**Background**

Survey contractors, farm advisers and technical colleges map fields, quarries and building sites that have no runway. They need an electric survey drone that lifts off vertically on four fixed rotors and then cruises on a wing: a VTOL quadplane. One operator brings it by car, flies several sorties a day and orders it and its spares from a catalogue.

**Goals**

- Carry 0.7 kg. The camera looks straight down; its case is 76 × 66 × 45 mm, its lens 56 mm across and 44 mm long, with four M3 threads at 60 × 50 mm round the lens.
- Fly for 45 minutes, two of them in hover, surveying at 18 m/s.
- Take off at 7 kg.
- When held level, lift at least 1.4 times its own weight on the rotors.
- Withstand a 3.5 g pull-up.
- Let one person rig it and change its battery without tools.

**Constraints**

- Span: 2.4 m at most. No part longer than 1.5 m when taken down for transport.
- It lands at up to 0.5 m/s on rough grass and stands unaided on a 10° slope.
- A short circuit in one motor's supply must leave flight control and steering powered.
- Dry weather, 0 to 40 °C.
- Volume: 300 a year.
- The maker is a small aircraft workshop with machining, cutting, printing and assembly of its own. Outside suppliers offer moulding and casting in most materials, composites, sheet and wire work, finishing, electronics and standard parts.

---

**1. Weight and load cases**

The 7 kg target assumes an airframe of light bead foam. In the denser foam of decision 8 I estimate 8.0 kg without leads, or 78.5 N, and size for that.

- Pull-up: 3.5 × 78.5 / 2 = 137 N on each wing, about 470 mm from the centre.
- Hover: 38 N at any rotor at full thrust. The worst twist comes with the other rotor on that boom idle.
- Wing: 2,160 mm span and 0.57 m². At 18 m/s the lift coefficient is 78.5 / (198 Pa × 0.57) = 0.70, which suits a flat-bottomed section 12% thick.

**2. Lift rotors clear of wing and body**

Four 406 mm propellers stand 748 mm apart across and 900 mm apart lengthwise. That leaves 93 mm to the fuselage and about 78 mm to the leading edge. Propellers of 330 mm would shorten the booms but need about 23% more induced power.

The centre of gravity should lie about 80 mm ahead of the rotors' middle, so the front pair carries 530/900 of the weight, 23 N each. A front motor then needs 0.9 × 23/38 = 0.54 N m against 0.6 rated and 0.9 peak. They are direct-drive 5012 outrunners, each with two ball bearings. Their rating leaves barely a tenth in hand, and the leads will use some of it. The imbalance stays open: the booms must move forward to even it out, or the front motors must grow.

**3. Pusher behind, battery in front**

A nose propeller would take the battery's place, and the battery is needed there to balance the tail. So the 356 mm propeller sits behind the tail. Cruise needs an estimated 0.3 N m; the motor is rated at 0.5. A carbon leg under the firewall touches the ground before the blades, up to about 18° nose-up.

**4. Two joiners for a wing that comes off**

A one-piece wing breaks the 1.5 m transport limit, so each half slides onto two carbon tubes, 80 mm apart.

- Bending: 137 N × 0.417 m = 57 N m at the wing box. The main joiner, 19.85 × 17 mm, has a section modulus of 355 mm³, so it sees 161 MPa even if it carries everything. Even a carbon tube with its fibres spread evenly in all directions bears about 300 MPa.
- Twist: 38 N × 0.495 m = 19 N m from one boom. A single round joiner would let the wing turn; two react it as a couple.

A grooved pin and a sprung slider lock each wing, and a finger releases them. A floating connector joins the leads and carries no load.

**5. Keeping the rear rotors off the tail**

A tail carried on the booms would need them to run past the rear discs, and every bend of a boom would steer it. I put a V-tail on the fuselage. The rear blades then pass about 28 mm under it.

- The bonded sleeves twist: 19 × 0.287 / 199 N m² = 0.027 rad, or 13 mm at the rotor.
- The boom, aluminium tube 20 × 1 mm, bends 7 mm at the rear rotor, counting the bend between its two clamps. A 16 mm tube would bend 14 mm.
- With joints and blades I estimate 23 mm in all, still to be tested. The 16 mm boom would use up what remains.

The sleeves are therefore cross-wound, with two plies in three at ±45°. A 0/90 tube, at about 5 GPa in shear, would twist four times as far and the blades would strike.

**6. Steering**

An aileron at full throw and 18 m/s needs an estimated 0.08 N m. Through a 14 mm arm and a 20 mm horn the servo gives 0.06 N m, against 0.15 rated and 0.45 at stall. The tail surfaces are smaller and use the same servo.

**7. Camera, battery and supply**

- Four silicone balls of 2 N/mm carry the 560 g camera at about 19 Hz, well below the rotors' 73 Hz or more.
- All motors at peak take 4 × 37 + 47 = 195 A. A six-cell 16 Ah pack at 15 C gives 240 A.
- Each wing has an 80 A fuse for its 74 A, and the pusher a 60 A fuse for its 47 A. The 5 V and 6 V converters branch off ahead of these fuses, so a motor short should leave steering alive. Fuses and converters aren't in the board's model yet. In hover, though, a blown wing fuse stops two rotors and loses the aircraft. The flight controller must therefore be set to stop the other motors then, and the handbook must keep everyone further away during hover than the greatest height it hovers at. Whether the buyer can live with that loss is still to be asked.
- The lift controllers lie in the wings' undersides with their fins open to the airflow. Their phase leads run inside the booms to plugs under the motors.

**8. Foam outside, plywood inside**

At 300 a year, moulded foam gives the curved skins without hand lay-up. I choose foam of 150 g per litre, moulded in 5 to 6 mm fuselage walls and 4 mm wing skins over hollow cells. It is about five times as dense as bead foam, which is why the mass target slips. Bead foam must replace it before moulds are ordered. Plywood frames take the point loads from spars, latches, skids and motor.

**9. Landing gear that gives**

Two nylon bows of I-section carry tube skids 250 mm apart. A landing at 0.5 m/s should sink them about 11 mm. A wider track would resist tipping better; as it stands, 78.5 × 0.125 / 1.205 = about 8 N up at a wing tip lifts one skid. A gust can do that while the rotors turn. The other wing's tip, 218 mm up and 955 mm outside its skid, then touches the ground at 13°, with the blades still about 130 mm clear, and the aircraft settles back, as it tips over only at an estimated 34°. The track stays open until the buyer names the gusts it must stand.

**Making**

- Fuselage halves, lids, wings, spar covers, tail panels and control surfaces: moulded foam, with cross holes drilled in jigs.
- Frames, trays and root ribs: 3 mm birch plywood, laser cut with tabs and slots. The firewall and nut plates are 6 mm.
- Saddles, clamp caps and motor mounts: milled 6061-T6, anodised.
- Boom ribs, bows and horns: injection-moulded nylon, glass-filled for the ribs and unfilled for the springy bows.
- Tail block, latch housings, plate anchors and leg socket: printed PA12. They have slanted or crossing bores, or are so small that many fit in one powder bed.
- Booms and skids: drawn tube. Locking pins: turned. Latch sliders: laser-cut stainless sheet, bent.
- Pusher cross, pusher washer, propeller plates and controller plates: laser-cut aluminium sheet. Pushrods and latch springs: stainless wire. Power board: four-layer FR4.
- Bought: motors, propellers, controllers, servos, carbon tube, battery, connectors and avionics.

**Assembly and service**

1. Glue up the wing box; fit latches, power board and flight controller.
2. Bond box, battery tray, firewall and tail block into one fuselage half, lay the leads and close the other half.
3. Fit the spar guides, undercarriage, rear electronics, camera and stub ribs.
4. Fit the tail panels, each held by one screw, then the pusher motor and the service hatch.
5. Bond spars, boom rib, cover and root rib into each wing. Set the latch pin with a 1 mm shim; that stays as end play.
6. Hinge on the ailerons, fit their servos and screw on the controllers' plates. Clamp on motors and booms, and plug in the leads.
7. To rig: strap in the battery unplugged, insert the joiners and slide on the wings. Without the battery the aircraft falls over with one wing on.
8. Connect the battery. On a new aircraft, check the motors' directions, unplug the battery again and only then screw on the propellers, which stay on for transport; then reconnect the battery. Slide on the main hatch and drop in the canopy, held by magnets.

Motors, controllers and servos each unplug for replacement.

**Check against the brief**

- Payload 0.7 kg and camera fit: interface met, with a 58 mm opening for the lens and four M3 holes at 60 × 50 mm; flight at full payload to be tested.
- 45 minutes at 18 m/s: to be tested. Using 80% of the pack, (12.8 − 1.8 Ah) / 12 A gives 55 minutes plus two in hover, if cruise takes 12 A.
- Take-off mass 7 kg: missed, at an estimated 8.0 kg without leads. Fuselage and wings must go back to bead foam, in thicker walls whose strength and lost inner room have to be worked out. What the leads then add above 7 kg must come out of the battery, at most 3 of its 16 Ah or 0.37 of its 1.98 kg: that spends the estimated 12 minutes in hand (0.2 h × 12 A / 0.8), and 13 Ah at 15 C just gives the 195 A peak. Weight of leads, cruise current and balance must be checked first. The model that follows still has the denser foam, the thinner walls and the full 16 Ah battery.
- Lift 1.4 times weight, level: calculated at 38/23.1 = 1.6; thrust to be tested.
- 3.5 g: the joiner sees 161 of about 300 MPa; the sleeve at the joiner's end is still to be calculated, and the whole wing to be tested.
- Rigging and battery change without tools: met, as latches, straps, plug and lids all work by hand.
- Span 2.4 m: met, 2,160 mm.
- Parts under 1.5 m: met. The longest is a wing's boom with its propellers in line, 1,306 mm; the fuselage is 1,249 mm.
- Landing at 0.5 m/s on rough grass: to be tested, once the blow on the stiff tail leg, which stands level with the skids, is worked out.
- 10° slope: estimated to tip at 34° sideways and about 21° nose-down; to be tested.
- Short circuit: to be tested. The control supply does not pass through the motor fuses, but the pack's voltage dips until a fuse blows; that dip must first be compared with the converters' lowest input.
- Dry weather, 0 to 40 °C: to be tested. The front motors hover at 90% of their rating, and the windings are open; their heat at 40 °C needs a calculation first.
- 300 a year: moulding suits it, but 16 milled pieces an aircraft make 4,800 a year, whose machine hours have to be worked out.

design.py (build123d, millimetres) builds the pieces and their assembly, and ends with product, the parts list, where each made piece names the folder of its shop programs. Part 1 of 4:

FILE: design.py
"""VTOL quadplane: a moulded foam airframe with four lift rotors on two booms, a V-tail and a pusher.

x runs along the pilot's left wing, y aft, z up. The origin lies on the ground under the middle of the rotors.
"""

import math
from bisect import bisect
from collections import namedtuple
from functools import cache
from itertools import accumulate

from build123d import *


LEFT, RIGHT = 1, -1
SIDES = (LEFT, RIGHT)
PLY = 3  # birch plywood
PLAY = 0.2  # round glued and slotted pieces
M3_CLEAR = 3.4

# Fuselage. Rows: y, half width, bottom, top, height of the widest line, fullness above and below it (2 is an ellipse).
HULL = [(-565, 6, 130, 142, 136, 2, 2), (-561, 20, 116, 153, 136, 2.1, 2.1), (-549, 38, 100, 168, 137, 2.3, 2.2),
        (-525, 55, 86, 184, 139, 2.6, 2.3), (-480, 68, 73, 201, 144, 2.9, 2.5), (-420, 74, 65, 216, 152, 3.1, 2.6),
        (-365, 77, 62, 228, 160, 3.2, 2.6), (-270, 78, 60, 250, 174, 3.3, 2.6), (-170, 78, 60, 266, 186, 3.4, 2.6),
        (-80, 78, 60, 271, 190, 3.4, 2.6), (0, 78, 62, 269, 190, 3.4, 2.6), (70, 78, 67, 263, 190, 3.3, 2.6),
        (200, 76, 88, 254, 194, 3.1, 2.6), (340, 69, 120, 248, 199, 2.9, 2.5), (480, 58, 145, 245, 200, 2.6, 2.4),
        (580, 47, 157, 243, 200, 2.3, 2.2), (612, 42, 160, 240, 200, 2.1, 2.1), (622, 37, 163, 237, 200, 2, 2)]
ROOM = [(-548, 30, 109, 153, 134, 3.5, 2.3), (-525, 48, 93, 160, 135, 4, 2.3), (-480, 62, 79, 172, 141, 4, 2.5), (-420, 69, 70, 187, 150, 4.5, 2.6),
        (-365, 72, 67, 200, 158, 5, 2.6), (-270, 73, 65, 222, 172, 5, 2.6), (-190, 73, 65, 240, 184, 5, 2.6),
        (-80, 73, 65, 242, 190, 5, 2.6), (0, 73, 67, 242, 190, 5, 2.6), (70, 73, 72, 248, 190, 4.2, 2.6),
        (110, 72, 78, 254, 191, 3.3, 2.6), (200, 71, 93, 249, 194, 3.1, 2.6), (340, 64, 125, 243, 199, 2.9, 2.5),
        (480, 53, 150, 240, 200, 2.6, 2.4), (545, 45, 159, 238, 200, 2.4, 2.3), (586, 31, 169, 231, 200, 2, 2)]  # the inside: walls of 5 to 6, for foam of 150 g a litre
HULL_LOW = min(row[2] for row in HULL) - 10
PAD_RIM, PAD_FACE = 7, 56  # pads on the wall, round what is keyed into it

# Hatches. They lie on a deck that climbs from the nose to a knee and is level over the wing.
# The main hatch slides aft onto a hook and a tongue; the canopy drops in ahead of it, on three magnets, and bars its way back.
DECK_Z, KNEE_Y, DECK_SLOPE = 249, -180, 13
SEAM_Y, HATCH_END, SEAM_GAP = -365, 60, 0.6
HATCH_FRONT_HALF, HATCH_HALF, HATCH_CORNER = 58, 52, 22
DRAFT = 2
OPENING_HALF, OPENING, RAIL = 44, (-490, 34), 9
CANOPY_NOSE_R = 70  # its front edge, seen from above
CANOPY_NOSE, REBATE_NOSE, REBATE_END = -376, -363, 57  # the first two from the knee, along the slope
TONGUE_W, TONGUE_L = 36, 8
HOOK_AT, HOOK_BAR, HOOK_TENON, HOOK_DEPTH, HOOK_RAMP = -98, 23, 12, 8, (3.5, 2)  # the first from the knee, along the slope
LID_WALL, CANOPY_HOLLOW, HATCH_HOLLOWS = 5, (-500, -374), ((-340, -184), (-178, -70), (-64, 46))
GRIP_X, GRIP_W, GRIP_L = 35, 22, 20  # finger notch and air inlet in the main hatch's front edge
MAGNET_D, MAGNET_H, MAGNET_EAR = 8, 3, 16
NOSE_MAGNET, SIDE_MAGNET = (0, -341), (50, -203)  # across, and from the knee along the slope
SERVICE_HALF, SERVICE_END, SERVICE_CORNER = 40, 212, 12  # the service hatch, behind the main one
SERVICE_Z, SERVICE_RAIL, SERVICE_SCREW_Y = 246, 7, 46
BUTTON_AT, BUTTON_D, BUTTON_L = (-50, 73, 257), 9, 14

# Wing. Rows: x, leading edge, trailing edge. The section is flat below and 12.5% thick.
WING_Z, ROOT_X, EDGE = 218, 90, 3
WING = [(ROOT_X, -170, 130), (300, -170, 130), (430, -168, 128), (560, -162, 124), (680, -150, 120), (800, -131, 115),
        (920, -104, 109), (1000, -78, 104), (1050, -46, 100), (1072, -12, 96), (1080, 24, 90)]
WING_FOIL = [(100, 0), (90, 2.9), (80, 5.4), (65, 8.6), (50, 10.9), (40, 11.8), (30, 12.1), (20, 11.7), (12, 10.5), (6, 8.6),
             (2.5, 6.7), (0.6, 4.9), (0, 3.3), (0.6, 2.1), (2.5, 1.1), (6, 0.35), (12, 0)]  # per cent of the chord
STUB_X, STUB_FOOT, STUB_FLARE = ROOT_X - 2 * PLY, 45, (1.1, 1.3)
SPAR_H, MAIN_Y, REAR_Y = 15.5, -85, -5
SPAR_Z = WING_Z + SPAR_H
Tube = namedtuple("Tube", "d bore length")
MAIN_JOINER, REAR_JOINER = Tube(19.85, 17, 800), Tube(11.85, 10, 780)  # ground 20 and 12 mm tubes
MAIN_SLEEVE, REAR_SLEEVE = Tube(22, 20, 393), Tube(14, 12, 314)  # they pass through the wing's root rib and locate it
SLEEVE_LAY = "cross-wound, two plies in three at +-45 degrees"  # the sleeves carry the boom's torque, and so keep the rear rotor under the tail
SLEEVE_X = ROOT_X - PLY
MAIN_GUIDE, REAR_GUIDE = (sleeve._replace(length=2 * SLEEVE_X) for sleeve in (MAIN_SLEEVE, REAR_SLEEVE))  # likewise through the wing box and both stub ribs
LEAD_IN = 0.5  # on the ends of joiners and rods, and in the mouths of their sleeves
OUTER_SPAR, JOINER_STOP = Tube(19.85, 18, 320), Tube(11.85, 10, 10)  # glued in the sleeves' outer ends
OUTER_SPAR_X, JOINER_STOP_X = (joiner.length / 2 + PLAY for joiner in (MAIN_JOINER, REAR_JOINER))
SKIN = 4  # over and under the wing's cells
COVER = [(ROOT_X, -152), (430, -150), (560, -145), (680, -134), (800, -116), (920, -91), (990, -70), (990, 54), (578, 54), (578, -8),
         (519, -8), (519, 54), (418, 54), (418, 92), (ROOT_X, 92)]  # the wing's underside, notched round the servo
CRADLES = [(ROOT_X, -127), (120, -127), (120, -100), (726, -100), (726, -69), (120, -69), (120, -17), (406, -17), (406, 6), (ROOT_X, 6)]
# Cells between ribs and spars. Rows: from x, to x, front edge at each, rear edge
CELL_AHEAD, CELL_BEHIND = MAIN_Y - 14.5, MAIN_Y + 15.5  # the main spar's web
CELLS = [(115, 230, -147, -147, CELL_AHEAD), (235, 350, -147, -146, CELL_AHEAD), (398, 560, -146, -141, CELL_AHEAD), (565, 726, -140, -123, CELL_AHEAD),
         *((x0, x1, CELL_BEHIND, CELL_BEHIND, -16.5) for x0, x1 in ((100, 230), (235, 350))), (98, 230, 5.5, 5.5, 88), (235, 350, 5.5, 5.5, 88), (355, 410, 38, 38, 88),
         *((x0, x1, CELL_BEHIND, CELL_BEHIND, rear) for x0, x1, rear in ((415, 514, 50), (519, 578, -12), (583, 726, 50))),
         (731, 770, -122, -116, 50), (790, 880, -114, -95, 50), (885, 985, -94, -67, 50)]
CELL_CORNER = 4
CHANNEL_Y, CHANNEL_W, CHANNEL_Z, CHANNEL_END = -43, 54.4, (SKIN, 27), 425  # cable way between the spars
PLUG_FLANGE, PLUG_BODY, PLUG_PITCH, POWER_PITCH = (54, 14, 4), (32, 10), 44, 20  # wing connector
PLUG_TONGUE, PLUG_FLOAT = (28.6, 6.6, 5.2), 0.5  # the tongue floats in its socket, so that only the spars carry the wing
ESC_X, ESC_SIZE, ESC_PITCH, ESC_FINS = 275, (55, 25, 11), 29, (44, 20)
ESC_PLUG_X, ESC_PLUG = 229, (24, 19, 8)
BAY_X, BAY_PLATE, BAY_SCREWS = 261, (118, 60, 0.8), 106  # the plate under the wing that carries both controllers
ANCHOR, ANCHOR_BOSS = (11, 53, 1.5), (8, 7.5)  # lies on the inside of the skin and holds the plate's screw
LEAD_Y = (CHANNEL_Y - ESC_PITCH / 2, CHANNEL_Y + ESC_PITCH / 2)  # the front and the rear motor's controller and lead hole
PITOT_X, PITOT_H, PITOT_D, PITOT_L, PITOT_END = 780, 9, 4, 120, -92
SENSOR_Y, SENSOR_SIZE = -58, (26, 20, 12)
GROOVE_W, GROOVE_TOP = 5, 12  # for servo and sensor leads

# Wing box, trays and what they carry
BOX_HALF, BOX_Y, BOX_Z = 52, (-143, 34), (144, 252)
FRAME_Y = (BOX_Y[0] + PLY / 2, BOX_Y[1] - PLY / 2)
FRAME_TOP, FRAME_KEY, KEY_HALF, FRAME_TAB, WINDOW_HALF, WINDOW_TOP = 242, (124, 142), 65, (175, 205), 45, 226
NOSE_FRAME_Y, NOSE_FRAME_KEY, NOSE_BEAM_Z = -264.5, (198, 216), 202
FRAME_KEYS = [*((y, FRAME_KEY) for y in (NOSE_FRAME_Y, *FRAME_Y)), (NOSE_FRAME_Y, NOSE_FRAME_KEY)]
TRAY_Z, TRAY_Y, TRAY_HALF, TRAY_TAPER, TAB_W = 100, (-486, BOX_Y[0] - 1), 55, 46, 30
LEDGE_X, LEDGE_LIP = 46, 6  # the tray's edges lie in a grooved ledge along each wall
SHELF_Z, SHELF_END, SHELF_TABS = 150, 140, (-100, -10)
BATTERY, BATTERY_Y, PAD = (76, 190, 62), -383, (72, 30, 2)
BATTERY_PLAY, CRADLE_TOP, CRADLE_X = 1.5, 125, 26  # moulded stops: a wall ahead of the pack, a lug behind each rear corner
TRAY_WINDOWS = ((-459, 26), (BATTERY_Y, 64), (-297, 44))
STRAP_Y, STRAP_W, STRAP_T, STRAP_TAIL = (-430, -335), 20, 1.5, 30
HANDLE_W, HANDLE_H, HANDLE_T = 44, 20, 1  # the loop that the pack is lifted by
CAMERA_Y, CAMERA, LENS_D, LENS_L, CAMERA_SCREWS = -206, (76, 66, 45), 56, 44, (60, 50)
CAMERA_PLATE, BUFFER_PITCH, BUFFER_D, BUFFER_H, BUFFER_NECK, BUFFER_LIP = (84, 104), (66, 88), 14, 11, 7, (8.5, 1.5)
BOARD, BOARD_Y, BOARD_HOLES = (84, 104, 1.6), -70, (66, 94)
HEXAGON_STANDOFF_M = 3  # thread, major diameter
HEXAGON_STANDOFF_L = 8  # length
HEXAGON_STANDOFF_AF = 5.5  # width across flats
HEXAGON_STANDOFF_DEPTH = 4.0  # thread depth from each end; half of L where it runs right through
BOARD_Z = SHELF_Z + PLY + HEXAGON_STANDOFF_L
Connector = namedtuple("Connector", "width height socket plug pitch hole")  # two poles; lengths of socket and plug, holes in the board
INLET, INLET_Y = Connector(30, 14, 28, 22, 16, 6), -40  # QS8, with 8 mm contacts
FEED = Connector(21, 10, 14, 16, 10.9, 4.5)  # XT90
FEEDS = [*((side * 28, CHANNEL_Y - BOARD_Y, 90) for side in SIDES), (0, 43, 0)]  # x, y and angle on the board: to each wing and to the pusher
SENSE_PLUG, SERVO_PLUG = (-29, -3), (29, 11)
CONTROLLER_Y, CONTROLLER, DAMPER, DAMPER_PITCH = 16, (40, 54, 15), (8, 8, 5), (28, 42)
RECEIVER_AT, RECEIVER = (34, 8), (14, 28, 8)
BUZZER_AT, BUZZER_D, BUZZER_H = (-34, 8), 14, 8
PUSHER_ESC_AT, PUSHER_ESC = (12, 102), (68, 34, 14)
RADIO_AT, RADIO_SIZE, RADIO_JACK = (-20, 102), (50, 22, 12), 13
AERIAL_AT, AERIAL_D, AERIAL_L = (RADIO_AT[0], RADIO_AT[1] + RADIO_JACK), 10, 115  # hangs through the belly
GPS_Y, GPS = 175, (42, 42, 12)
NUT_PLATE, NUT_PITCH = (72, 24, 6), 44  # takes two tee nuts: over each landing bow, and under the service hatch

# Undercarriage: two skids with upturned tips, on two bows under the wing box frames
SKID_X, SKID_Z, SKID_D, SKID_WALL = 125, 8, 10, 0.8
SKID_Y, SKID_BEND, SKID_R, SKID_TIP = (-156, 100), 40, 40, 36  # the straight
FOOT_Y, FOOT_L, SKID_CAP = (-150, 90), 10, (4, 8)  # rubber rings; head and shank of the end plugs
RUBBER_GRIP = 0.97  # bore to shank, where a rubber ring, cap or plug grips
BOW_Y, BOW_TOP, BOW_W, BOW_WALL, BOW_EYE = (FRAME_Y[0] + 6.5, FRAME_Y[1] - 6.5), 76, 14, 2.5, 15
BOW = [(0, 70, 12), (36, 70, 12), (108, 53, 9), (SKID_X, SKID_Z, 8.5)]  # x and z of its middle line, and its depth
# A leg under the firewall guards the pusher up to 18 degrees nose-up
LEG_FOOT_Y, LEG_RAKE, LEG_L, LEG_CAP = 603, 10, 200, (9, 16)
LEG_SOCKET_D, LEG_SOCKET_L, LEG_FLANGE = 11, 32, (22, 2, (172, 207))

# Wing latch
LATCH_Y, LATCH_X, LATCH_TRAVEL = -116, 46, 2
PIN_D, PIN_GROOVE, PIN_TIP, PIN_CONE, PIN_TAIL, PIN_RINGS = 6, (4, 3), (36, 2), 6, 110, (95, 100, 105)
SLIDER_T, SLIDER_W, SLIDER_TOP, SLIDER_FOOT, SLIDER_PAD, TANG = 1.5, 14, 12, -16, 11, (3.2, 5)
STOP_Z, STOP_D, STOP_L = -10, 2, 10
SPRING_D, SPRING_WIRE, SPRING_L, SPRING_FREE = 5.5, 0.5, 14, 19
HOUSING_T, HOUSING_W, HOUSING_TOP, EAR_PITCH, EAR_Z = 12, 20, 6.5, 27, -25

# Booms and rotors
BOOM_X, BOOM_Z, BOOM_D, BOOM_WALL, ROTOR_Y = 374, 194, 20, 1, 450
SADDLE_Y, CLAMP_W, CLAMP_L, CLAMP_PITCH, CLAMP_GAP, CAP_EAR, CAP_WALL = (-110, 20), 38, 10, 30, 1, 6.5, 2.5
SADDLE_WINDOW = (18, 6, 17)  # width, height, and its middle over the boom's axis
RIB_Y, RIB_PLATE, RIB_WEB, RIB_WALL, RIB_DIP, RIB_RAMP, RIB_BOSS = (-122, 32), 2.5, 3.4, 3, 16, 6, (7.8, 11.5)
SPIGOT_D, SPIGOT_BORE, NYLON_DRAFT = 10, 8, 0.6
MOUNT_TOP, MOUNT_LOW, MOUNT_PLATE, MOUNT_HALF, MOUNT_WALL, MOUNT_NOSE, MOUNT_SEAT = 13, -11, 3, 16, 1.5, -11, (14, 36)
MOUNT_STEP, MOUNT_CLAMP_Y, WIRE_HOLE, WIRE_BREAK, WIRE_R = 9, 27, 8, 0.4, 20.5  # a bullet plug passes the hole beside two leads
GROOVED_PIN_D, GROOVED_PIN_L, GROOVED_PIN_OVER = 3, 6, 3.2  # ISO 8746: shank and drilled hole, length, size over the ridges
GROOVED_PIN_DK, GROOVED_PIN_K, GROOVED_PIN_C = 5.2, 1.8, 0.9  # its head's diameter and height, and its tapered tip
MOTOR_PCD, PROP_SCREW_PITCH, PROP_THREAD, LIFT_PILOT, SHAFT_HOLE = 25, 12, 5, 5, 11  # the standard faces of a 5012 motor
Outrunner = namedtuple("Outrunner", "bell height base stator stack seat shaft")
LIFT_MOTOR, PUSHER_MOTOR = Outrunner(57, 29, 49, 50, 12, 18, 4), Outrunner(42, 46, 40, 35, 20, 20, 6)
MOTOR_FOOT, BEARING = 4, (5, 11, 5)
# Blade rows: radius, chord, height of its middle, thickness, angle, and camber in per cent; 38 N and 0.9 N m at 6,800 rpm
LIFT_BLADE = [(9, 15, 2.25, 3.6, 0, 0), (14, 16, 2.4, 3.6, 3, 0), (22, 22, 3.4, 3.4, 10, 2), (35, 33, 5, 3, 16, 4), (55, 43, 5.6, 2.6, 17, 5.5),
              (80, 44, 5.4, 2.3, 15, 6), (120, 37, 4.6, 2, 10.5, 6), (160, 28, 3.6, 1.7, 8, 6), (190, 20, 2.6, 1.5, 6.5, 5.5),
              (200, 15, 2.3, 1.4, 6, 4), (203, 9, 2.2, 1.4, 6, 3)]
LIFT_HUB_D, LIFT_HUB_H, PROP_PLATE_D, PROP_PLATE_T = 24, 4.5, 20, 2
Rotor = namedtuple("Rotor", "name side end sense angle")  # sense 1: anticlockwise from above
ROTORS = [Rotor("front right", RIGHT, -1, 1, 108), Rotor("front left", LEFT, -1, -1, 65),
          Rotor("rear left", LEFT, 1, 1, 32), Rotor("rear right", RIGHT, 1, -1, 19)]

# Pusher
PUSHER_Z, PUSHER_ANGLE = 200, 19
FIREWALL_Y, FIREWALL_T, FIREWALL_D, RECESS_D = 584, 6, 70, 62
CROSS_T, CROSS_PCD, CROSS_ARM, PUSHER_WIRE_R = 3, 50, 10, 15.5
COLLAR_L, STUD_L, PUSHER_WASHER = 18, 27, (22, 3)
PUSHER_HUB_H = 14
PUSHER_BLADE = [(0, 29, 7, 22, 0, 0), (12, 26, 7, 18, 6, 0), (26, 22, 7, 9, 18, 2), (45, 25, 6.5, 5, 24, 4), (75, 28, 6.5, 3.8, 22, 4),
                (105, 26, 6.5, 3.1, 16, 4), (140, 20, 6.5, 2.3, 12.5, 4), (168, 13, 6.5, 1.7, 11, 4), (178, 8, 6.5, 1.3, 10, 4)]  # 14 x 8 inch; rows as for the lift blades

# V-tail. Rows: distance along the panel from the centre plane, leading edge, trailing edge.
TAIL_Z, DIHEDRAL = 178, 31
TAIL = [(130, 338, 570), (200, 381, 590), (290, 435, 615), (370, 485, 637), (415, 523, 648), (436, 561, 652), (443, 600, 647)]
TAIL_ROOT = ((72, 311), (52, 551))  # x and y of the root's leading and trailing edge
TAIL_FOIL = [(100, 0), (85, 1.7), (68, 3.2), (50, 4.4), (30, 5), (15, 4.5), (5, 3), (1, 1.4), (0, 0)]  # half, in per cent
TAIL_STUB_DEPTH, TAIL_STUB_FLARE = 28, (1.06, 1.5)
TAIL_HINGE_Y, TAIL_SWEEP = 468, 17
TailRod = namedtuple("TailRod", "ahead start length")  # parallel to the hinge line
TAIL_SPAR, TAIL_PIN, TAIL_ROD_D = TailRod(84, -12, 310), TailRod(140, -28, 130), 6
TAIL_LEAD, TAIL_LEAD_D = 58, 12  # the hole passes the servo lead's plug
TAIL_SCREW_AT, TAIL_GROOVE, TAIL_BOSS, KEY_HOLE_D = -18, (3, 3.4), (9, 12), 7  # the root screw's tip stands in a groove of the pin
TAIL_PIN_CONE, TAIL_PIN_RINGS = (4, 3), (86, 91, 96)
BLOCK_Y, BLOCK_INSET, BLOCK_Z, SOCKET_D = (326, 411), 9, (201, 221), 10.4

# Control surfaces and their linkages
AILERON_X, AILERON_HINGE, AILERON_HORN, AILERON_PINS = (428, 940), (68, 6.5), 560, (470, 685, 900)
RUDDER_X, RUDDER_HORN, RUDDER_PINS = (112, 420), 150, (128, 260, 390)
NOSE_R, NOSE_BEVEL, HINGE_GAP, END_GAP = 2, 30, 2.5, 1.5
HINGE_D, HINGE_LEG, KNUCKLE_D, KNUCKLE_W = 3, 13, 4, 4.6
STRIP_AT, STRIP = 18, (1, 4)
SERVO, SERVO_AHEAD, SERVO_AXIS, SERVO_TOP, SERVO_EARS = (28, 29, 13), 38, 6.5, -6, (40, 2, -12)
ARM_R, HORN_R, HORN_T, HORN_TAB = 14, 20, 2, (5, 15, 1)
FOOT_PLATE, FOOT_PLATE_Y, FOOT_PLATE_Z = 28, (4.5, 17), (-7, -5.5)  # spreads the horn's load on the foam
ROD_D, ROD_L, ROD_CRANK, ROD_BEND, ROD_TAIL = 1.6, 38.5, 4.5, 3.2, 7
BARREL_D, BARREL_END, BARREL_NECK, BARREL_STEM, ROD_SCREW_L = 6, 9, 2.4, 4, 4  # pushrod connector
LINK_PLAY = 0.05  # of the wire in the servo arm, and of the connector in the reamed horn
AILERON_THROW, RUDDER_THROW, TAIL_SERVO_DROP = 22, 25, 2.5

# Leads: outside diameters
AWG8, AWG12, AWG14, AWG16, SERVO_LEAD, SIGNAL, LOOM = 6.5, 4, 3.4, 2.6, 2.4, 2, 3.5

# Plugs in the leads, so that each motor, controller, servo and tail panel comes off by itself
BULLET_D, BULLET_L, BULLET_PITCH, LIFT_BULLET_Y, PUSHER_BULLET_Y = 4.6, 18, 5.8, ROTOR_Y - 4, 165
LEAD_PLUG, WING_PLUG_X, TAIL_PLUG_X, TAIL_PLUG_TOP = (26, 11, 4), 509, 88, 4

sin, cos, tan = (lambda degrees, f=f: f(math.radians(degrees)) for f in (math.sin, math.cos, math.tan))
UP = (Align.CENTER, Align.CENTER, Align.MIN)
FAR = 400


# ---------------------------------------------------------------- frames of reference

SLOPE = Location((0, KNEE_Y, DECK_Z), (DECK_SLOPE, 0, 0))
LEVEL = Pos(0, KNEE_Y, DECK_Z)
ON_WING = Pos(0, 0, WING_Z)
AILERON_AXIS = Pos(0, *AILERON_HINGE)
TAIL_END = Location((0, FIREWALL_Y, PUSHER_Z), (-90, 0, 0))  # z aft, y down
MAGNETS = [NOSE_MAGNET, *((side * SIDE_MAGNET[0], SIDE_MAGNET[1]) for side in SIDES)]
MAGNET_SEATS = [SLOPE * Pos(*at) for at in MAGNETS]
TAIL_LEG = Location((0, LEG_FOOT_Y, LEG_CAP[0] / 2), (LEG_RAKE, 0, 0))  # z up the leg, from its lower end


def tail_frame(side=LEFT):
    """x along the ruddervator's hinge line, y aft, z out of the panel's upper face."""
    return Pos(0, TAIL_HINGE_Y, TAIL_Z) * Rot(0, -side * DIHEDRAL, 0) * Rot(0, 0, side * TAIL_SWEEP)


def spot(place, x=0, y=0, z=0):
    return (place * Pos(x, y, z)).position


def way(place, x=0, y=0, z=0):
    return spot(place, x, y, z) - place.position


def tail_root_x(y):
    (x0, y0), (x1, y1) = TAIL_ROOT
    return x0 + (x1 - x0) * (y - y0) / (y1 - y0)


def grid(dx, dy):
    return [(i * dx / 2, j * dy / 2) for j in (-1, 1) for i in (-1, 1)]


def cross(pcd):
    return grid(pcd * cos(45), pcd * cos(45))


# ---------------------------------------------------------------- plain solids and lofted bodies

def block(x, y, z):
    """A box between two values on each axis."""
    return Solid.make_box(x[1] - x[0], y[1] - y[0], z[1] - z[0], Plane((x[0], y[0], z[0])))


def span(middle, size):
    return middle - size / 2, middle + size / 2


def rod(a, b, d):
    a, b = Vector(a), Vector(b)
    return Solid.make_cylinder(d / 2, (b - a).length, Plane(a, z_dir=b - a))


def led_in(place, d, depth):
    """A bore along the z of a place, with a lead-in at its mouth."""
    mouth = Solid.make_cone(d / 2 + 2 * LEAD_IN, d / 2, 2 * LEAD_IN, Plane.XY.offset(-LEAD_IN))
    return (mouth + Solid.make_cylinder(d / 2, depth)).moved(place)


def prism(points, along):
    return Solid.extrude(Face(Wire.make_polygon(points)), along)


def handed(part, side):
    with BuildPart() as piece:
        add(part)
        if side == RIGHT:
            mirror(about=Plane.YZ, mode=Mode.REPLACE)
    return piece.part


def drilled(part, holes):
    """holes: (mouth, direction, diameter, depth)."""
    with BuildPart() as piece:
        add(part)
        add([rod(at, Vector(at) + Vector(along) * depth, d) for at, along, d, depth in holes], mode=Mode.SUBTRACT)
    return piece.part


def eased(rows, count):
    """Rows at even steps, on curves that pass through the given ones and never overshoot them."""
    steps = [math.hypot(b[0] - a[0], max(abs(v - u) for u, v in zip(a[1:], b[1:]))) for a, b in zip(rows, rows[1:])]
    rates = [[(v - u) / h for u, v in zip(a, b)] for a, b, h in zip(rows, rows[1:], steps)]
    slopes = [rates[0], *([2 * p * q / (p + q) if p * q > 0 else 0 for p, q in zip(a, b)] for a, b in zip(rates, rates[1:])), rates[-1]]
    run, out = [0, *accumulate(steps)], []
    for i in range(count):
        s = run[-1] * i / (count - 1)
        k = min(bisect(run, s), len(steps)) - 1
        h, t = steps[k], (s - run[k]) / steps[k]
        out.append([(1 + 2 * t) * (1 - t) ** 2 * a + t * (1 - t) ** 2 * h * p + t * t * (3 - 2 * t) * b + t * t * (t - 1) * h * q
                    for a, b, p, q in zip(rows[k], rows[k + 1], slopes[k], slopes[k + 1])])
    return out


def oval(y, half, low, high, widest, over, under):
    """A section of the fuselage."""
    points = []
    for angle in range(0, 360, 15):
        c, s = -cos(angle), sin(angle)
        n, rise = (over, high - widest) if s > 0 else (under, widest - low)
        r = (abs(c) ** n + abs(s) ** n) ** (-1 / n)
        points.append(Vector(half * c * r, y, widest + rise * s * r))
    return Wire([Edge.make_spline(points, periodic=True, parameters=list(range(len(points) + 1)))])


def foil_curve(points, foil):
    return Edge.make_spline(points, parameters=[0, *accumulate(math.dist(a, b) ** 0.5 for a, b in zip(foil, foil[1:]))])


def wing_section(x, front, rear):
    per_cent, nose = (rear - front) / 100, WING_FOIL.index(min(WING_FOIL))
    points = [Vector(x, front + u * per_cent, h * per_cent + EDGE * u / 100 * (k < nose)) for k, (u, h) in enumerate(WING_FOIL)]
    heel = Vector(x, rear, 0)
    return Wire([foil_curve(points, WING_FOIL), Edge.make_line(points[-1], heel), Edge.make_line(heel, points[0])])


def tail_section(front, rear, normal, swell=1):
    """A symmetric section on the chord from front to rear."""
    foil = [(u, h, 1) for u, h in TAIL_FOIL] + [(u, h, -1) for u, h in TAIL_FOIL[-2::-1]]
    chord = rear - front
    points = [front + chord * u / 100 + normal * (up * swell * (h * chord.length + EDGE / 2 * u) / 100) for u, h, up in foil]
    return Wire([foil_curve(points, [(u, h * up) for u, h, up in foil]), Edge.make_line(points[-1], points[0])])


def tail_root_section(inset=0, flare=(1, 1)):
    """Where the left tail panel meets the fuselage: upright, on a plane that tapers with the tail cone."""
    front, rear = (Vector(x - inset, y, TAIL_Z + x * tan(DIHEDRAL)) for x, y in TAIL_ROOT)
    more = (rear - front) * (flare[0] - 1) / 2
    return tail_section(front - more, rear + more, Vector(0, 0, 1 / cos(DIHEDRAL)), flare[1])


def mean_line(chord, z, angle, camber, u):
    """y and z on a blade section's mean line, from u = -1 to 1."""
    return chord / 2 * u, z + chord / 2 * u * tan(angle) + chord * camber / 100 * (1 - u * u)


def blade_section(x, chord, z, thick, angle, camber, bias):
    """A rounded section whose thickest place lies toward +y, or toward -y if bias is negative."""
    points = [Vector(x, *mean_line(chord, z, angle, camber, sin(a))) + Vector(0, 0, thick / 2 * cos(a) * (1 + bias * sin(a))) for a in range(0, 360, 30)]
    return Wire([Edge.make_spline(points, periodic=True, parameters=list(range(len(points) + 1)))])


@cache
def hull():
    return Solid.make_loft([oval(*row) for row in eased(HULL, 44)])


@cache
def room():
    """The left half's inside. Pads stand on its wall for the frames, the battery and its tray, the hatches, the tail block and the landing bows."""
    rim = lambda a, b: (a - PAD_RIM, b + PAD_RIM)
    across, (front, rear), magnet = (-FAR, FAR), span(BATTERY_Y, BATTERY[1] + 2 * BATTERY_PLAY), spot(MAGNET_SEATS[1], z=-PLY - MAGNET_H)
    service_pad = SERVICE_Z - PLY - NUT_PLATE[2]
    pads = [*(block((PAD_FACE, FAR), rim(*span(y, PLY)), rim(*z)) for y, z in FRAME_KEYS),
            block((LEDGE_X, FAR), TRAY_Y, span(TRAY_Z + PLY / 2, PLY + 2 * LEDGE_LIP)),
            block(across, (OPENING[0], front), (0, CRADLE_TOP)),
            block((CRADLE_X, FAR), (rear, NOSE_FRAME_Y - PLY / 2 - PLAY / 2), (TRAY_Z + PLY / 2, CRADLE_TOP)),
            block((OPENING_HALF - 1, FAR), rim(*span(magnet.Y, MAGNET_D)), (magnet.Z - PAD_RIM, FAR)),
            block((NUT_PLATE[0] / 2 - PAD_RIM, FAR), (BOX_Y[1], SERVICE_SCREW_Y + NUT_PLATE[1] / 2 + PAD_RIM), (service_pad - PAD_RIM, FAR)),
            block(across, (SERVICE_SCREW_Y, SERVICE_END + TONGUE_L + PAD_RIM), (service_pad, FAR)),
            block((tail_root_x(BLOCK_Y[1]) - BLOCK_INSET - 3, FAR), rim(*BLOCK_Y), rim(*BLOCK_Z)),
            *(block(across, rim(*span(y, NUT_PLATE[1])), (0, BOW_TOP + NUT_PLATE[2])) for y in BOW_Y)]
    with BuildPart() as inside:
        add(Solid.make_loft([oval(*row) for row in eased(ROOM, 34)]))
        for pad in pads:
            add(pad, mode=Mode.SUBTRACT)
    return inside.part


WING_STATIONS = eased(WING, 26)


@cache
def wing_skin():
    return Solid.make_loft([wing_section(*row) for row in WING_STATIONS])


@cache
def tail_skin():
    out, normal, foot = Vector(cos(DIHEDRAL), 0, sin(DIHEDRAL)), Vector(-sin(DIHEDRAL), 0, cos(DIHEDRAL)), Vector(0, 0, TAIL_Z)
    stations = [tail_section(foot + out * s + Vector(0, front), foot + out * s + Vector(0, rear), normal) for s, front, rear in eased(TAIL, 14)]
    sections = [tail_root_section(), *stations]
    return Solid.make_loft([s.transform_shape(Matrix(tail_frame().inverse().wrapped.Transformation())) for s in sections])


# ---------------------------------------------------------------- fuselage

def deck_z(y):
    return DECK_Z - max(KNEE_Y - y, 0) * tan(DECK_SLOPE)


def above_deck(y0=-2 * FAR, y1=FAR):
    """All that lies over the deck between two stations."""
    line = [y for y in (y0, KNEE_Y, y1) if y0 <= y <= y1]
    return prism([*((-FAR, y, deck_z(y)) for y in line), (-FAR, y1, FAR), (-FAR, y0, FAR)], (2 * FAR, 0, 0))


def hatch_plan(grow, front):
    with BuildSketch() as plan:
        symmetric([(HATCH_FRONT_HALF + grow, front), (HATCH_HALF + grow, KNEE_Y - 20), (HATCH_HALF + grow, HATCH_END + grow)])
        fillet(plan.vertices().group_by(Axis.Y)[-1], HATCH_CORNER + grow)
    return plan.face()


def service_plan(grow, front):
    with BuildSketch() as plan:
        rectangle(span(0, 2 * (SERVICE_HALF + grow)), (front, SERVICE_END + grow))
        fillet(plan.vertices().group_by(Axis.Y)[-1], SERVICE_CORNER + grow)
    return plan.face()


def tray_plan(grow=0):
    """The left half of the battery tray's outline."""
    return [(BATTERY[0] / 2 + 1 + grow, TRAY_Y[0] - grow), (TRAY_HALF + grow, TRAY_Y[0] + TRAY_TAPER), (TRAY_HALF + grow, TRAY_Y[1] + grow)]


@cache
def fuselage_body():
    """The hull with the left wing stub and tail stub."""
    root = wing_section(STUB_X, *WING[0][1:]).moved(ON_WING)
    k, m = STUB_FLARE
    flare = Matrix([[1, 0, 0, STUB_FOOT - STUB_X], [0, k, 0, CHANNEL_Y * (1 - k)], [0, 0, m, (SPAR_Z - PLY) * (1 - m)], [0, 0, 0, 1]])
    with BuildPart() as body:
        add(hull())
        add(block((0, FAR), (-2 * FAR, 2 * FAR), (0, FAR)), mode=Mode.INTERSECT)
        add(Solid.make_loft([root.transform_geometry(flare), root], ruled=True))
        add(Solid.make_loft([tail_root_section(TAIL_STUB_DEPTH, TAIL_STUB_FLARE), tail_root_section()], ruled=True))
    return body.part


def behind_nose(gap=0):
    """All that lies behind the canopy's round front edge."""
    with BuildPart() as behind:
        with BuildSketch(Plane(SLOPE)):
            circles([(0, CANOPY_NOSE + CANOPY_NOSE_R)], 2 * (CANOPY_NOSE_R + gap), Mode.ADD)
            rectangle(span(0, FAR), (CANOPY_NOSE + CANOPY_NOSE_R / 2, FAR))
        extrude(amount=FAR / 2, both=True)
    return behind.part


def canopy_recess():
    return above_deck(y1=SEAM_Y) & behind_nose(SEAM_GAP)


def magnet_ears(d):
    """Adds to the open sketch a round-ended tab that reaches out to each side magnet."""
    with Locations((0, SIDE_MAGNET[1])):
        SlotCenterToCenter(2 * SIDE_MAGNET[0], d)


@cache
def fuselage_seats():
    """Openings, slots and pockets of the left half; all are open toward the centre seam."""
    reach = lambda half: (-1, half + PLAY)
    wider = lambda a, b: (a - PLAY / 2, b + PLAY / 2)
    with BuildPart() as seats:
        add(Solid.extrude(hatch_plan(SEAM_GAP, SEAM_Y), (0, 0, FAR)) & above_deck(SEAM_Y - 1))
        with BuildSketch(Plane(SLOPE).offset(-PLY)):  # rebate for the hatch frames
            with Locations((0, REBATE_NOSE + OPENING_HALF)):
                Circle(OPENING_HALF)
                Rectangle(2 * OPENING_HALF, -REBATE_NOSE - OPENING_HALF + 4, align=(Align.CENTER, Align.MIN))
            magnet_ears(MAGNET_EAR + 2 * PLAY)
        extrude(amount=2 * PLY)
        add(block((-OPENING_HALF, OPENING_HALF), (KNEE_Y, REBATE_END), (DECK_Z - PLY, DECK_Z + PLY)))
        add(block((-OPENING_HALF, OPENING_HALF), OPENING, (SHELF_Z, DECK_Z + PLY)))
        with BuildSketch(Plane(SLOPE).offset(-PLY - MAGNET_H)):
            circles([NOSE_MAGNET], MAGNET_D + PLAY, Mode.ADD)
            magnet_ears(MAGNET_D + PLAY)
        extrude(amount=MAGNET_H + 1)
        rest = SERVICE_Z - PLY  # the service hatch: rebate, opening, slot for its tongue, seat for its nut plate
        add(Solid.extrude(service_plan(SEAM_GAP, OPENING[1] - 1).moved(Pos(0, 0, rest)), (0, 0, FAR)))
        add(block(reach(SERVICE_HALF - SERVICE_RAIL), (HATCH_END + SERVICE_RAIL, SERVICE_END - SERVICE_RAIL), (PUSHER_Z, SERVICE_Z)))
        add(block(reach(TONGUE_W / 2), (SERVICE_END - 1, SERVICE_END + TONGUE_L + 1), (rest, SERVICE_Z + PLAY / 2)))
        add(block(reach(NUT_PLATE[0] / 2), wider(*span(SERVICE_SCREW_Y, NUT_PLATE[1])), (rest - NUT_PLATE[2], SERVICE_Z)))
        add(block(reach(BOX_HALF + PLY), wider(*BOX_Y), wider(*BOX_Z)))
        for y, z in FRAME_KEYS:
            add(block(reach(KEY_HALF), wider(*span(y, PLY)), wider(*z)))
        groove = tray_plan(PLAY)
        add(prism([(x, y, TRAY_Z) for x, y in ((-1, groove[0][1]), *groove, (-1, groove[-1][1]))], (0, 0, PLY + PLAY)))
        for y, d in ((MAIN_Y, MAIN_GUIDE.d), (REAR_Y, REAR_GUIDE.d), (LATCH_Y, PIN_D + 1)):
            add(rod((0, y, SPAR_Z), (ROOT_X, y, SPAR_Z), d + PLAY))
        add(block(reach(ROOT_X), span(CHANNEL_Y, CHANNEL_W), span(SPAR_Z, PLUG_FLANGE[1] + 1)))
        add(rod((0, CAMERA_Y, HULL_LOW), (0, CAMERA_Y, TRAY_Z - LEDGE_LIP), LENS_D + 12))
        for y in BOW_Y:
            add(block(reach(ROOT_X), wider(*span(y, BOW_W)), (HULL_LOW, BOW_TOP)))
            add(block(reach(NUT_PLATE[0] / 2), wider(*span(y, NUT_PLATE[1])), (BOW_TOP, BOW_TOP + NUT_PLATE[2] + 1)))
        add(rod(spot(TAIL_LEG), spot(TAIL_LEG, z=LEG_L - LEG_SOCKET_L), TAIL_ROD_D + PLAY))
        y0, y1 = wider(*BLOCK_Y)
        z0, z1 = wider(*BLOCK_Z)
        add(prism([(-1, y0, z0), *((tail_root_x(y) - BLOCK_INSET + PLAY / 2, y, z0) for y in (y0, y1)), (-1, y1, z0)], (0, 0, z1 - z0)))
        add(rod(spot(TAIL_END, z=-PLAY), spot(TAIL_END, z=FIREWALL_T), FIREWALL_D + PLAY))
        add(rod(spot(TAIL_END), (0, HULL[-1][0] + 1, PUSHER_Z), RECESS_D))
    return seats.part


@cache
def fuselage_moulding():
    with BuildPart() as half:
        add(fuselage_body())
        add(room(), mode=Mode.SUBTRACT)
        add(canopy_recess(), mode=Mode.SUBTRACT)
        add(fuselage_seats(), mode=Mode.SUBTRACT)
    return half.part


def fuselage_holes(side):
    """Drilled in a jig: for the tail's two rods, its servo lead and its root screw, and on the right for the safety button and the aerial."""
    frame = tail_frame(side)
    holes = [(spot(frame, side * (start + 100), -ahead), way(frame, -side), d, 75)
             for ahead, start, d in ((*TAIL_SPAR[:2], TAIL_ROD_D + 0.5), (*TAIL_PIN[:2], TAIL_ROD_D + 0.5), (TAIL_LEAD, 0, TAIL_LEAD_D))]
    holes.append((spot(frame, side * TAIL_SCREW_AT, -TAIL_PIN.ahead, -68), way(frame, z=1), KEY_HOLE_D, 30))
    if side == RIGHT:
        holes.append((Vector(BUTTON_AT) + Vector(0, 0, 4), Vector(0, 0, -1), BUTTON_D + 0.1, 36))
        holes.append((Vector(*AERIAL_AT, HULL_LOW + 20), Vector(0, 0, 1), AERIAL_D + 0.5, 25))
    return holes


def make_left_fuselage_half():
    return drilled(fuselage_moulding(), fuselage_holes(LEFT))


def make_right_fuselage_half():
    return drilled(handed(fuselage_moulding(), RIGHT), fuselage_holes(RIGHT))


def lid_hollows(stretches):
    """Cored out from below, inside the rails of the frames."""
    half = OPENING_HALF - RAIL
    with BuildPart() as hollows:
        with BuildSketch(Plane.XY.offset(SHELF_Z)):
            for y in stretches:
                rectangle((-half, half), y, radius=10)
        extrude(amount=DECK_Z - TRAY_Z, taper=DRAFT / 2)
        add(hull().moved(Pos(0, 0, -LID_WALL)), mode=Mode.INTERSECT)
    return hollows.part


CANOPY_END = Plane((0, SEAM_Y - SEAM_GAP / 2, deck_z(SEAM_Y)), z_dir=(0, cos(DRAFT), sin(DRAFT)))


@cache
def canopy_outside():
    with BuildPart() as canopy:
        add(hull())
        add(above_deck(y1=SEAM_Y + 1) & behind_nose(), mode=Mode.INTERSECT)
        split(bisect_by=CANOPY_END, keep=Keep.BOTTOM)
    return canopy.part


@cache
def hatch_outside():
    foot, height = deck_z(SEAM_Y) - 1, 70
    lean = height * tan(DRAFT / 3)
    with BuildPart() as hatch:
        loft([hatch_plan(0, SEAM_Y + SEAM_GAP / 2).moved(Pos(0, 0, foot)), hatch_plan(-lean, SEAM_Y + SEAM_GAP / 2 + lean).moved(Pos(0, 0, foot + height))], ruled=True)
        add(above_deck(), mode=Mode.INTERSECT)
        add(hull(), mode=Mode.INTERSECT)
    return hatch.part


def lid(outside, stretches):
    with BuildPart() as piece:
        add(outside)
        add(lid_hollows(stretches), mode=Mode.SUBTRACT)
    return piece.part


def under_roof(y):
    """Room for a fingertip and for cooling air, in line with the notch."""
    return block(span(GRIP_X, GRIP_W - 2), y, (SHELF_Z, DECK_Z)) & hull().moved(Pos(0, 0, -LID_WALL))


def make_canopy():
    """From the notch behind it a fingertip hooks under its roof, and peels it off its magnets."""
    with BuildPart() as canopy:
        add(lid(canopy_outside(), [CANOPY_HOLLOW]))
        add(under_roof((SEAM_Y - GRIP_L, SEAM_Y + 1)), mode=Mode.SUBTRACT)
    return canopy.part


def finger_notch():
    with BuildPart() as notch:
        with BuildSketch(Plane.XY.offset(deck_z(SEAM_Y) - 1)):
            rectangle(span(GRIP_X, GRIP_W), span(SEAM_Y, 2 * GRIP_L), radius=5)
        extrude(amount=2 * GRIP_L, taper=-DRAFT / 2)
    return notch.part


def make_main_hatch():
    with BuildPart() as hatch:
        add(lid(hatch_outside(), HATCH_HOLLOWS))
        add([finger_notch(), under_roof((SEAM_Y + GRIP_L / 2, SEAM_Y + 2 * GRIP_L))], mode=Mode.SUBTRACT)
    return hatch.part


def tongue_notch():
    """Under the service hatch's front edge, for the main hatch's tongue."""
    return block(span(0, TONGUE_W + 1), (HATCH_END - 5, HATCH_END + TONGUE_L + 1), (SERVICE_Z, DECK_Z + PLAY / 2))


def make_service_hatch():
    height = 30
    lean = height * tan(DRAFT / 3)
    plan = lambda inset: (service_plan(-inset, OPENING[1]) - hatch_plan(SEAM_GAP + inset, SEAM_Y)).face()
    with BuildPart() as hatch:
        loft([plan(0).moved(Pos(0, 0, SERVICE_Z)), plan(lean).moved(Pos(0, 0, SERVICE_Z + height))], ruled=True)
        add(hull(), mode=Mode.INTERSECT)
        add(tongue_notch(), mode=Mode.SUBTRACT)
    return hatch.part


SEAM_V = (SEAM_Y - KNEE_Y) / cos(DECK_SLOPE)  # the seam, from the knee along the slope
FRAME_W = 2 * OPENING_HALF - 1


def make_canopy_frame():
    """Its ears carry the side magnets, and key it into the deck."""
    with BuildPart() as frame:
        with BuildSketch():
            nose = REBATE_NOSE + OPENING_HALF
            with Locations((0, nose)):
                Circle(FRAME_W / 2)
                Rectangle(FRAME_W, SEAM_V - nose, align=(Align.CENTER, Align.MIN))
            magnet_ears(MAGNET_EAR)
            rectangle(span(0, FRAME_W - 2 * RAIL), (NOSE_MAGNET[1] + MAGNET_EAR, SEAM_V - RAIL), Mode.SUBTRACT, 10)
            circles(MAGNETS, MAGNET_D + PLAY)
        extrude(amount=PLY)
    return frame.part


def hatch_ring(start, end, *bars):
    """Stiffens the hatch and locates it in the rebate."""
    edges = [start + RAIL, *bars, end - RAIL]
    with BuildSketch() as ring:
        rectangle(span(0, FRAME_W), (start, end), radius=4)
        for window in zip(edges[::2], edges[1::2]):
            rectangle(span(0, FRAME_W - 2 * RAIL), window, Mode.SUBTRACT, 10)
    return ring.face()


def make_front_hatch_frame():
    with BuildPart() as frame:
        with BuildSketch():
            add(hatch_ring(SEAM_V + SEAM_GAP, -2, *span(HOOK_AT, HOOK_BAR)))
            rectangle(span(0, PLY + PLAY), span(HOOK_AT, HOOK_TENON + PLAY), Mode.SUBTRACT)
        extrude(amount=PLY)
    return frame.part


def make_rear_hatch_frame():
    end = REBATE_END - KNEE_Y - 0.5
    with BuildPart() as frame:
        with BuildSketch():
            add(hatch_ring(2, end))
            rectangle(span(0, TONGUE_W), (end - RAIL / 2, HATCH_END + TONGUE_L - KNEE_Y), radius=3)  # tucks under the service hatch
        extrude(amount=PLY)
    return frame.part


def make_hatch_hook():
    """Tenoned into the front hatch frame; its nose ramps in under the nose frame's beam."""
    on_slope = lambda along, up: tuple(spot(SLOPE, 0, HOOK_AT + along, up))[1:]
    throat, top = NOSE_FRAME_Y - PLY / 2 - 0.5, NOSE_BEAM_Z - PLAY / 2
    tip, low = throat + TONGUE_L, top - HOOK_DEPTH
    with BuildPart() as hook:
        with BuildSketch():
            Polygon(on_slope(-HOOK_TENON / 2, 0), on_slope(-HOOK_TENON / 2, -PLY), on_slope(1 - HOOK_BAR / 2, -PLY), (throat - HOOK_TENON, low), (tip, low),
                    (tip, top - HOOK_RAMP[1]), (tip - HOOK_RAMP[0], top), (throat, top), (throat, deck_z(throat) - PLY / cos(DECK_SLOPE)),
                    on_slope(HOOK_TENON / 2, -PLY), on_slope(HOOK_TENON / 2, 0), align=None)
        extrude(amount=PLY)
    return hook.part


SERVICE_SCREWS = [(side * NUT_PITCH / 2, SERVICE_SCREW_Y) for side in SIDES]


def service_frame_blank():
    """Its tongue tucks under the roof, its front end is screwed down under the main hatch, and the satellite receiver hangs from it."""
    with BuildPart() as frame:
        with BuildSketch():
            add(service_plan(0, OPENING[1] + 2))
            rectangle(span(0, TONGUE_W), (SERVICE_END - RAIL, SERVICE_END + TONGUE_L), radius=3)
            rectangle(span(0, 2 * (SERVICE_HALF - RAIL)), (SERVICE_SCREW_Y + RAIL + 1, GPS_Y - GPS[1] / 2 - 4), Mode.SUBTRACT, 10)
            rectangle(span(0, GPS[0] - 14), span(GPS_Y, GPS[1] - 14), Mode.SUBTRACT, 4)  # over the receiver's patch aerial
        extrude(amount=PLY)
    return frame.part


def make_service_hatch_frame():
    with BuildPart() as frame:
        add(service_frame_blank())
        with Locations(*[(x, y, PLY) for x, y in SERVICE_SCREWS]):
            CounterSinkHole(M3_CLEAR / 2, SINK_D / 2, counter_sink_angle=90)
    return frame.part


# ---------------------------------------------------------------- plywood frame

def rectangle(u, v, mode=Mode.ADD, radius=0):
    """Adds a rectangle between two values on each axis to the open sketch, or cuts it out."""
    with Locations((sum(u) / 2, sum(v) / 2)):
        if radius:
            RectangleRounded(u[1] - u[0], v[1] - v[0], radius, mode=mode)
        else:
            Rectangle(u[1] - u[0], v[1] - v[0], mode=mode)


def symmetric(half, mode=Mode.ADD):
    """The same for an outline that is given by its left half."""
    Polygon(*half, *((-x, y) for x, y in half[::-1]), align=None, mode=mode)


def circles(places, d, mode=Mode.SUBTRACT):
    with Locations(*places):
        Circle(d / 2, mode=mode)


LATCH_SCREWS = [(LATCH_Y + k * EAR_PITCH / 2, SPAR_Z + EAR_Z) for k in (-1, 1)]
BOARD_SCREWS = [(x, BOARD_Y + y) for x, y in grid(*BOARD_HOLES)]
BUFFERS = [(x, CAMERA_Y + y) for x, y in grid(*BUFFER_PITCH)]


def make_wing_box_side():
    with BuildPart() as side:
        with BuildSketch():
            rectangle(BOX_Y, BOX_Z, radius=2)
            circles([(MAIN_Y, SPAR_Z)], MAIN_GUIDE.d + PLAY)
            circles([(REAR_Y, SPAR_Z)], REAR_GUIDE.d + PLAY)
            circles([(LATCH_Y, SPAR_Z)], PIN_D + 0.5)
            circles(LATCH_SCREWS, M3_CLEAR)
            rectangle(span(CHANNEL_Y, 36), span(SPAR_Z - 2, 18), Mode.SUBTRACT, 5)  # wing leads
            rectangle((MAIN_Y, BOX_Y[1] - 18), (SHELF_Z + 16, WING_Z - 8), Mode.SUBTRACT, 10)
            rectangle((BOX_Y[0] + 14, MAIN_Y - 10), (SHELF_Z + 16, WING_Z - 20), Mode.SUBTRACT, 10)
            for y in SHELF_TABS:
                rectangle(span(y, TAB_W + PLAY), (SHELF_Z, SHELF_Z + PLY + PLAY), Mode.SUBTRACT)
            for y in BOX_Y:
                rectangle(span(y, 2 * PLY), span(sum(FRAME_TAB) / 2, TAB_W + PLAY), Mode.SUBTRACT)
        extrude(amount=PLY)
    return side.part


def make_wing_box_frame():
    """Stands on the nut plate over a landing bow."""
    foot, half, knee, post = BOW_TOP + NUT_PLATE[2], NUT_PLATE[0] / 2, FRAME_KEY[0] - PAD_RIM, 12
    with BuildPart() as frame:
        with BuildSketch():
            symmetric([(half, foot), (BOX_HALF, knee), (BOX_HALF, FRAME_TOP)])
            rectangle((-KEY_HALF, KEY_HALF), FRAME_KEY)  # keyed into the foam
            rectangle((-BOX_HALF - PLY, BOX_HALF + PLY), FRAME_TAB)
            rectangle((-WINDOW_HALF, WINDOW_HALF), (SHELF_Z, WINDOW_TOP), Mode.SUBTRACT)
            symmetric([(half - 8, foot + post), (BOX_HALF - post, knee + 3), (BOX_HALF - post, SHELF_Z - post)], Mode.SUBTRACT)
        extrude(amount=PLY)
    return frame.part


def make_nose_frame():
    """Ties the walls and the tray together behind the battery; the main hatch hooks under its beam."""
    floor, post = TRAY_Z + PLY, 11
    with BuildPart() as frame:
        with BuildSketch():
            symmetric([(LEDGE_X - 1, floor), (LEDGE_X - 1, floor + LEDGE_LIP + 1), (BOX_HALF, FRAME_KEY[0] - PAD_RIM), (BOX_HALF, NOSE_FRAME_KEY[1])])
            for z in (FRAME_KEY, NOSE_FRAME_KEY):
                rectangle((-KEY_HALF, KEY_HALF), z)
            rectangle(span(0, TAB_W), (TRAY_Z, floor))
            rectangle(span(0, 2 * (BOX_HALF - post)), (floor + post, NOSE_BEAM_Z), Mode.SUBTRACT, 12)
        extrude(amount=PLY)
    return frame.part


def make_battery_tray():
    with BuildPart() as tray:
        with BuildSketch():
            symmetric(tray_plan())
            for y in STRAP_Y:
                for side in SIDES:
                    rectangle(span(side * (BATTERY[0] + STRAP_T) / 2, PLY), span(y, STRAP_W + 2), Mode.SUBTRACT, 1)
            for y, length in TRAY_WINDOWS:
                rectangle(span(0, 48), span(y, length), Mode.SUBTRACT, 10)
            circles([(0, CAMERA_Y)], LENS_D + 8)
            circles(BUFFERS, BUFFER_NECK)
            rectangle(span(0, TAB_W + PLAY), span(NOSE_FRAME_Y, PLY + PLAY), Mode.SUBTRACT)
        extrude(amount=PLY)
    return tray.part

def make_avionics_tray():
    with BuildPart() as tray:
        with BuildSketch():
            rectangle(span(0, 2 * WINDOW_HALF - PLAY), (BOX_Y[0], SHELF_END), radius=2)
            rectangle((-BOX_HALF, BOX_HALF), (BOX_Y[0] + PLY, BOX_Y[1] - PLY))
            for y in SHELF_TABS:
                rectangle((-BOX_HALF - PLY, BOX_HALF + PLY), span(y, TAB_W))
            circles(BOARD_SCREWS, M3_CLEAR)
            rectangle(span(0, 52), span(BOARD_Y, 76), Mode.SUBTRACT, 10)  # air under the power board
            rectangle(span(PUSHER_ESC_AT[0], PUSHER_ESC[1] - 14), span(PUSHER_ESC_AT[1], PUSHER_ESC[0] - 20), Mode.SUBTRACT, 6)
            circles([AERIAL_AT], AERIAL_D + 1)
        extrude(amount=PLY)
    return tray.part


def make_camera_plate():
    with BuildPart() as plate:
        with BuildSketch():
            RectangleRounded(*CAMERA_PLATE, 8)
            Circle(LENS_D / 2 + 1, mode=Mode.SUBTRACT)
            circles(grid(*BUFFER_PITCH), BUFFER_NECK)
            circles(grid(*CAMERA_SCREWS), M3_CLEAR)
        extrude(amount=PLY)
    return plate.part


TEE_NUT_D = 4.2
FIREWALL_HOLES = [((x, y, FIREWALL_T), (0, 0, -1), TEE_NUT_D, FIREWALL_T + 3) for x, y in cross(CROSS_PCD)]


def firewall_blank():
    with BuildPart() as wall:
        with BuildSketch():
            Circle(FIREWALL_D / 2)
            Circle(7, mode=Mode.SUBTRACT)  # clears the shaft's end
            with PolarLocations(PUSHER_WIRE_R + 1.5, 3, 180, 270):
                SlotOverall(14, 7.5, rotation=90, mode=Mode.SUBTRACT)  # motor leads on the left, cooling air in the others
        extrude(amount=FIREWALL_T)
    return wall.part


def make_firewall():
    return drilled(firewall_blank(), FIREWALL_HOLES)


NUT_PLACES = [(side * NUT_PITCH / 2, 0) for side in SIDES]
NUT_PLATE_HOLES = [((x, y, NUT_PLATE[2]), (0, 0, -1), TEE_NUT_D, NUT_PLATE[2] + 3) for x, y in NUT_PLACES]


def nut_plate_blank():
    with BuildPart() as plate:
        Box(*NUT_PLATE, align=UP)
        Cylinder(5, NUT_PLATE[2], align=UP, mode=Mode.SUBTRACT)  # clears the stub of a bow's gate
    return plate.part


def make_nut_plate():
    return drilled(nut_plate_blank(), NUT_PLATE_HOLES)


PLUG_SCREWS = [(CHANNEL_Y + k * PLUG_PITCH / 2, SPAR_H) for k in (-1, 1)]
SINK_D = 6.8  # takes the head of ISO 10642 M3


def root_rib_blank():
    with BuildPart() as rib:
        with BuildSketch():
            add(Face(Plane.YZ.to_local_coords(wing_section(0, *WING[0][1:]))))
            circles([(MAIN_Y, SPAR_H)], MAIN_SLEEVE.d + PLAY)
            circles([(REAR_Y, SPAR_H)], REAR_SLEEVE.d + PLAY)
            circles([(LATCH_Y, SPAR_H)], PIN_D + PLAY)
            rectangle(span(CHANNEL_Y, PLUG_BODY[0] + PLAY), span(SPAR_H, PLUG_BODY[1] + PLAY), Mode.SUBTRACT)
        extrude(amount=PLY, dir=(0, 0, 1))
    return rib.part


def root_rib(face):
    """The connector's screws are sunk in the face that meets the other rib."""
    with BuildPart() as rib:
        add(root_rib_blank())
        with Locations(*[Location((y, z, PLY * (face > 0)), (0 if face > 0 else 180, 0, 0)) for y, z in PLUG_SCREWS]):
            CounterSinkHole(M3_CLEAR / 2, SINK_D / 2, counter_sink_angle=90)
    return rib.part


def make_root_rib_a():
    return root_rib(1)


def make_root_rib_b():
    return root_rib(-1)


# ---------------------------------------------------------------- undercarriage

def bow_band(inset=0):
    """The bow's outline from skid to skid, or a line inside it."""
    rows = [(-x, z, depth) for x, z, depth in BOW[:0:-1]] + BOW[1:]
    line = [Vector(x, z) for x, z, _ in rows]
    normals = [(b - a).normalized().rotate(Axis.Z, 90) for a, b in zip(line, line[1:])]
    reach = [(a + b) / (1 + a.dot(b)) * (row[2] / 2 - inset) for a, b, row in zip(normals[:1] + normals, normals + normals[-1:], rows)]
    with BuildSketch() as band:
        Polygon(*(p - r for p, r in zip(line, reach)), *(p + r for p, r in zip(line[::-1], reach[::-1])), align=None)
        fillet([v for v in band.vertices() if v.Y > SKID_Z + BOW_EYE], 20)
    return band.face()


BOW_EYES = [(side * SKID_X, SKID_Z) for side in SIDES]
BOW_HOLES = [((x, BOW_TOP + 1, 0), (0, -1, 0), M3_CLEAR, BOW[0][2] + 4) for x, _ in NUT_PLACES]


@cache
def bow_moulding():
    """Lies flat, with y up. A springy I-section: a landing at 0.5 m/s sinks it by 11 mm."""
    window = M3_CLEAR + PLAY  # each screw passes between two ribs
    with BuildSketch() as pockets:
        add(bow_band(BOW_WALL))
        circles(BOW_EYES, BOW_EYE)
        for x, _ in NUT_PLACES:
            rectangle(span(x, window + 2 * BOW_WALL), (0, BOW_TOP), Mode.SUBTRACT)
    with BuildPart() as bow:
        with BuildSketch():
            add(bow_band())
            circles(BOW_EYES, BOW_EYE, Mode.ADD)
        extrude(amount=BOW_W / 2, taper=NYLON_DRAFT)
        with BuildSketch(Plane.XY.offset(BOW_W / 2)):
            add(pockets.sketch)
        extrude(amount=(BOW_WALL - BOW_W) / 2, taper=DRAFT / 2, mode=Mode.SUBTRACT)
        with BuildSketch():
            for x, _ in NUT_PLACES:
                rectangle(span(x, window), span(BOW[0][1], BOW[0][2] - 2 * BOW_WALL))
        extrude(amount=BOW_W / 2, taper=-NYLON_DRAFT, mode=Mode.SUBTRACT)
        with Locations(*BOW_EYES):
            Cone((SKID_D + PLAY / 2) / 2, (SKID_D + PLAY / 2) / 2 + BOW_W / 2 * tan(NYLON_DRAFT), BOW_W / 2, align=UP, mode=Mode.SUBTRACT)
        mirror(about=Plane.XY)
    return bow.part


def make_landing_bow():
    return drilled(bow_moulding(), BOW_HOLES)


SKID_NOSE = Location((0, SKID_Y[0], SKID_R), (-SKID_BEND, 0, 0)) * Pos(0, -SKID_TIP, -SKID_R)  # the upturned end, from the straight's axis


def make_skid():
    with BuildPart() as skid:
        with BuildLine() as path:
            FilletPolyline((0, SKID_Y[1], 0), (0, SKID_Y[0] - SKID_R * tan(SKID_BEND / 2), 0), SKID_NOSE.position, radius=SKID_R)
        with BuildSketch(Plane.XZ.offset(-SKID_Y[1])):
            Circle(SKID_D / 2)
            Circle(SKID_D / 2 - SKID_WALL, mode=Mode.SUBTRACT)
        sweep(path=path.line)
    return skid.part


def make_skid_cap():
    with BuildPart() as cap:
        Cylinder(SKID_D / 2, SKID_CAP[0], align=UP)
        fillet(cap.edges().group_by(Axis.Z)[-1], SKID_CAP[0] - 1)
        add(rod((0, 0, -SKID_CAP[1]), (0, 0, 0), (SKID_D - 2 * SKID_WALL) / RUBBER_GRIP))
        chamfer(cap.edges().group_by(Axis.Z)[0], LEAD_IN)
    return cap.part


def make_foot():
    with BuildPart() as foot:
        Cylinder(SKID_Z, FOOT_L)
        chamfer(foot.edges().filter_by(GeomType.CIRCLE), 1)
        Cylinder(RUBBER_GRIP * SKID_D / 2, FOOT_L, mode=Mode.SUBTRACT)
    return foot.part
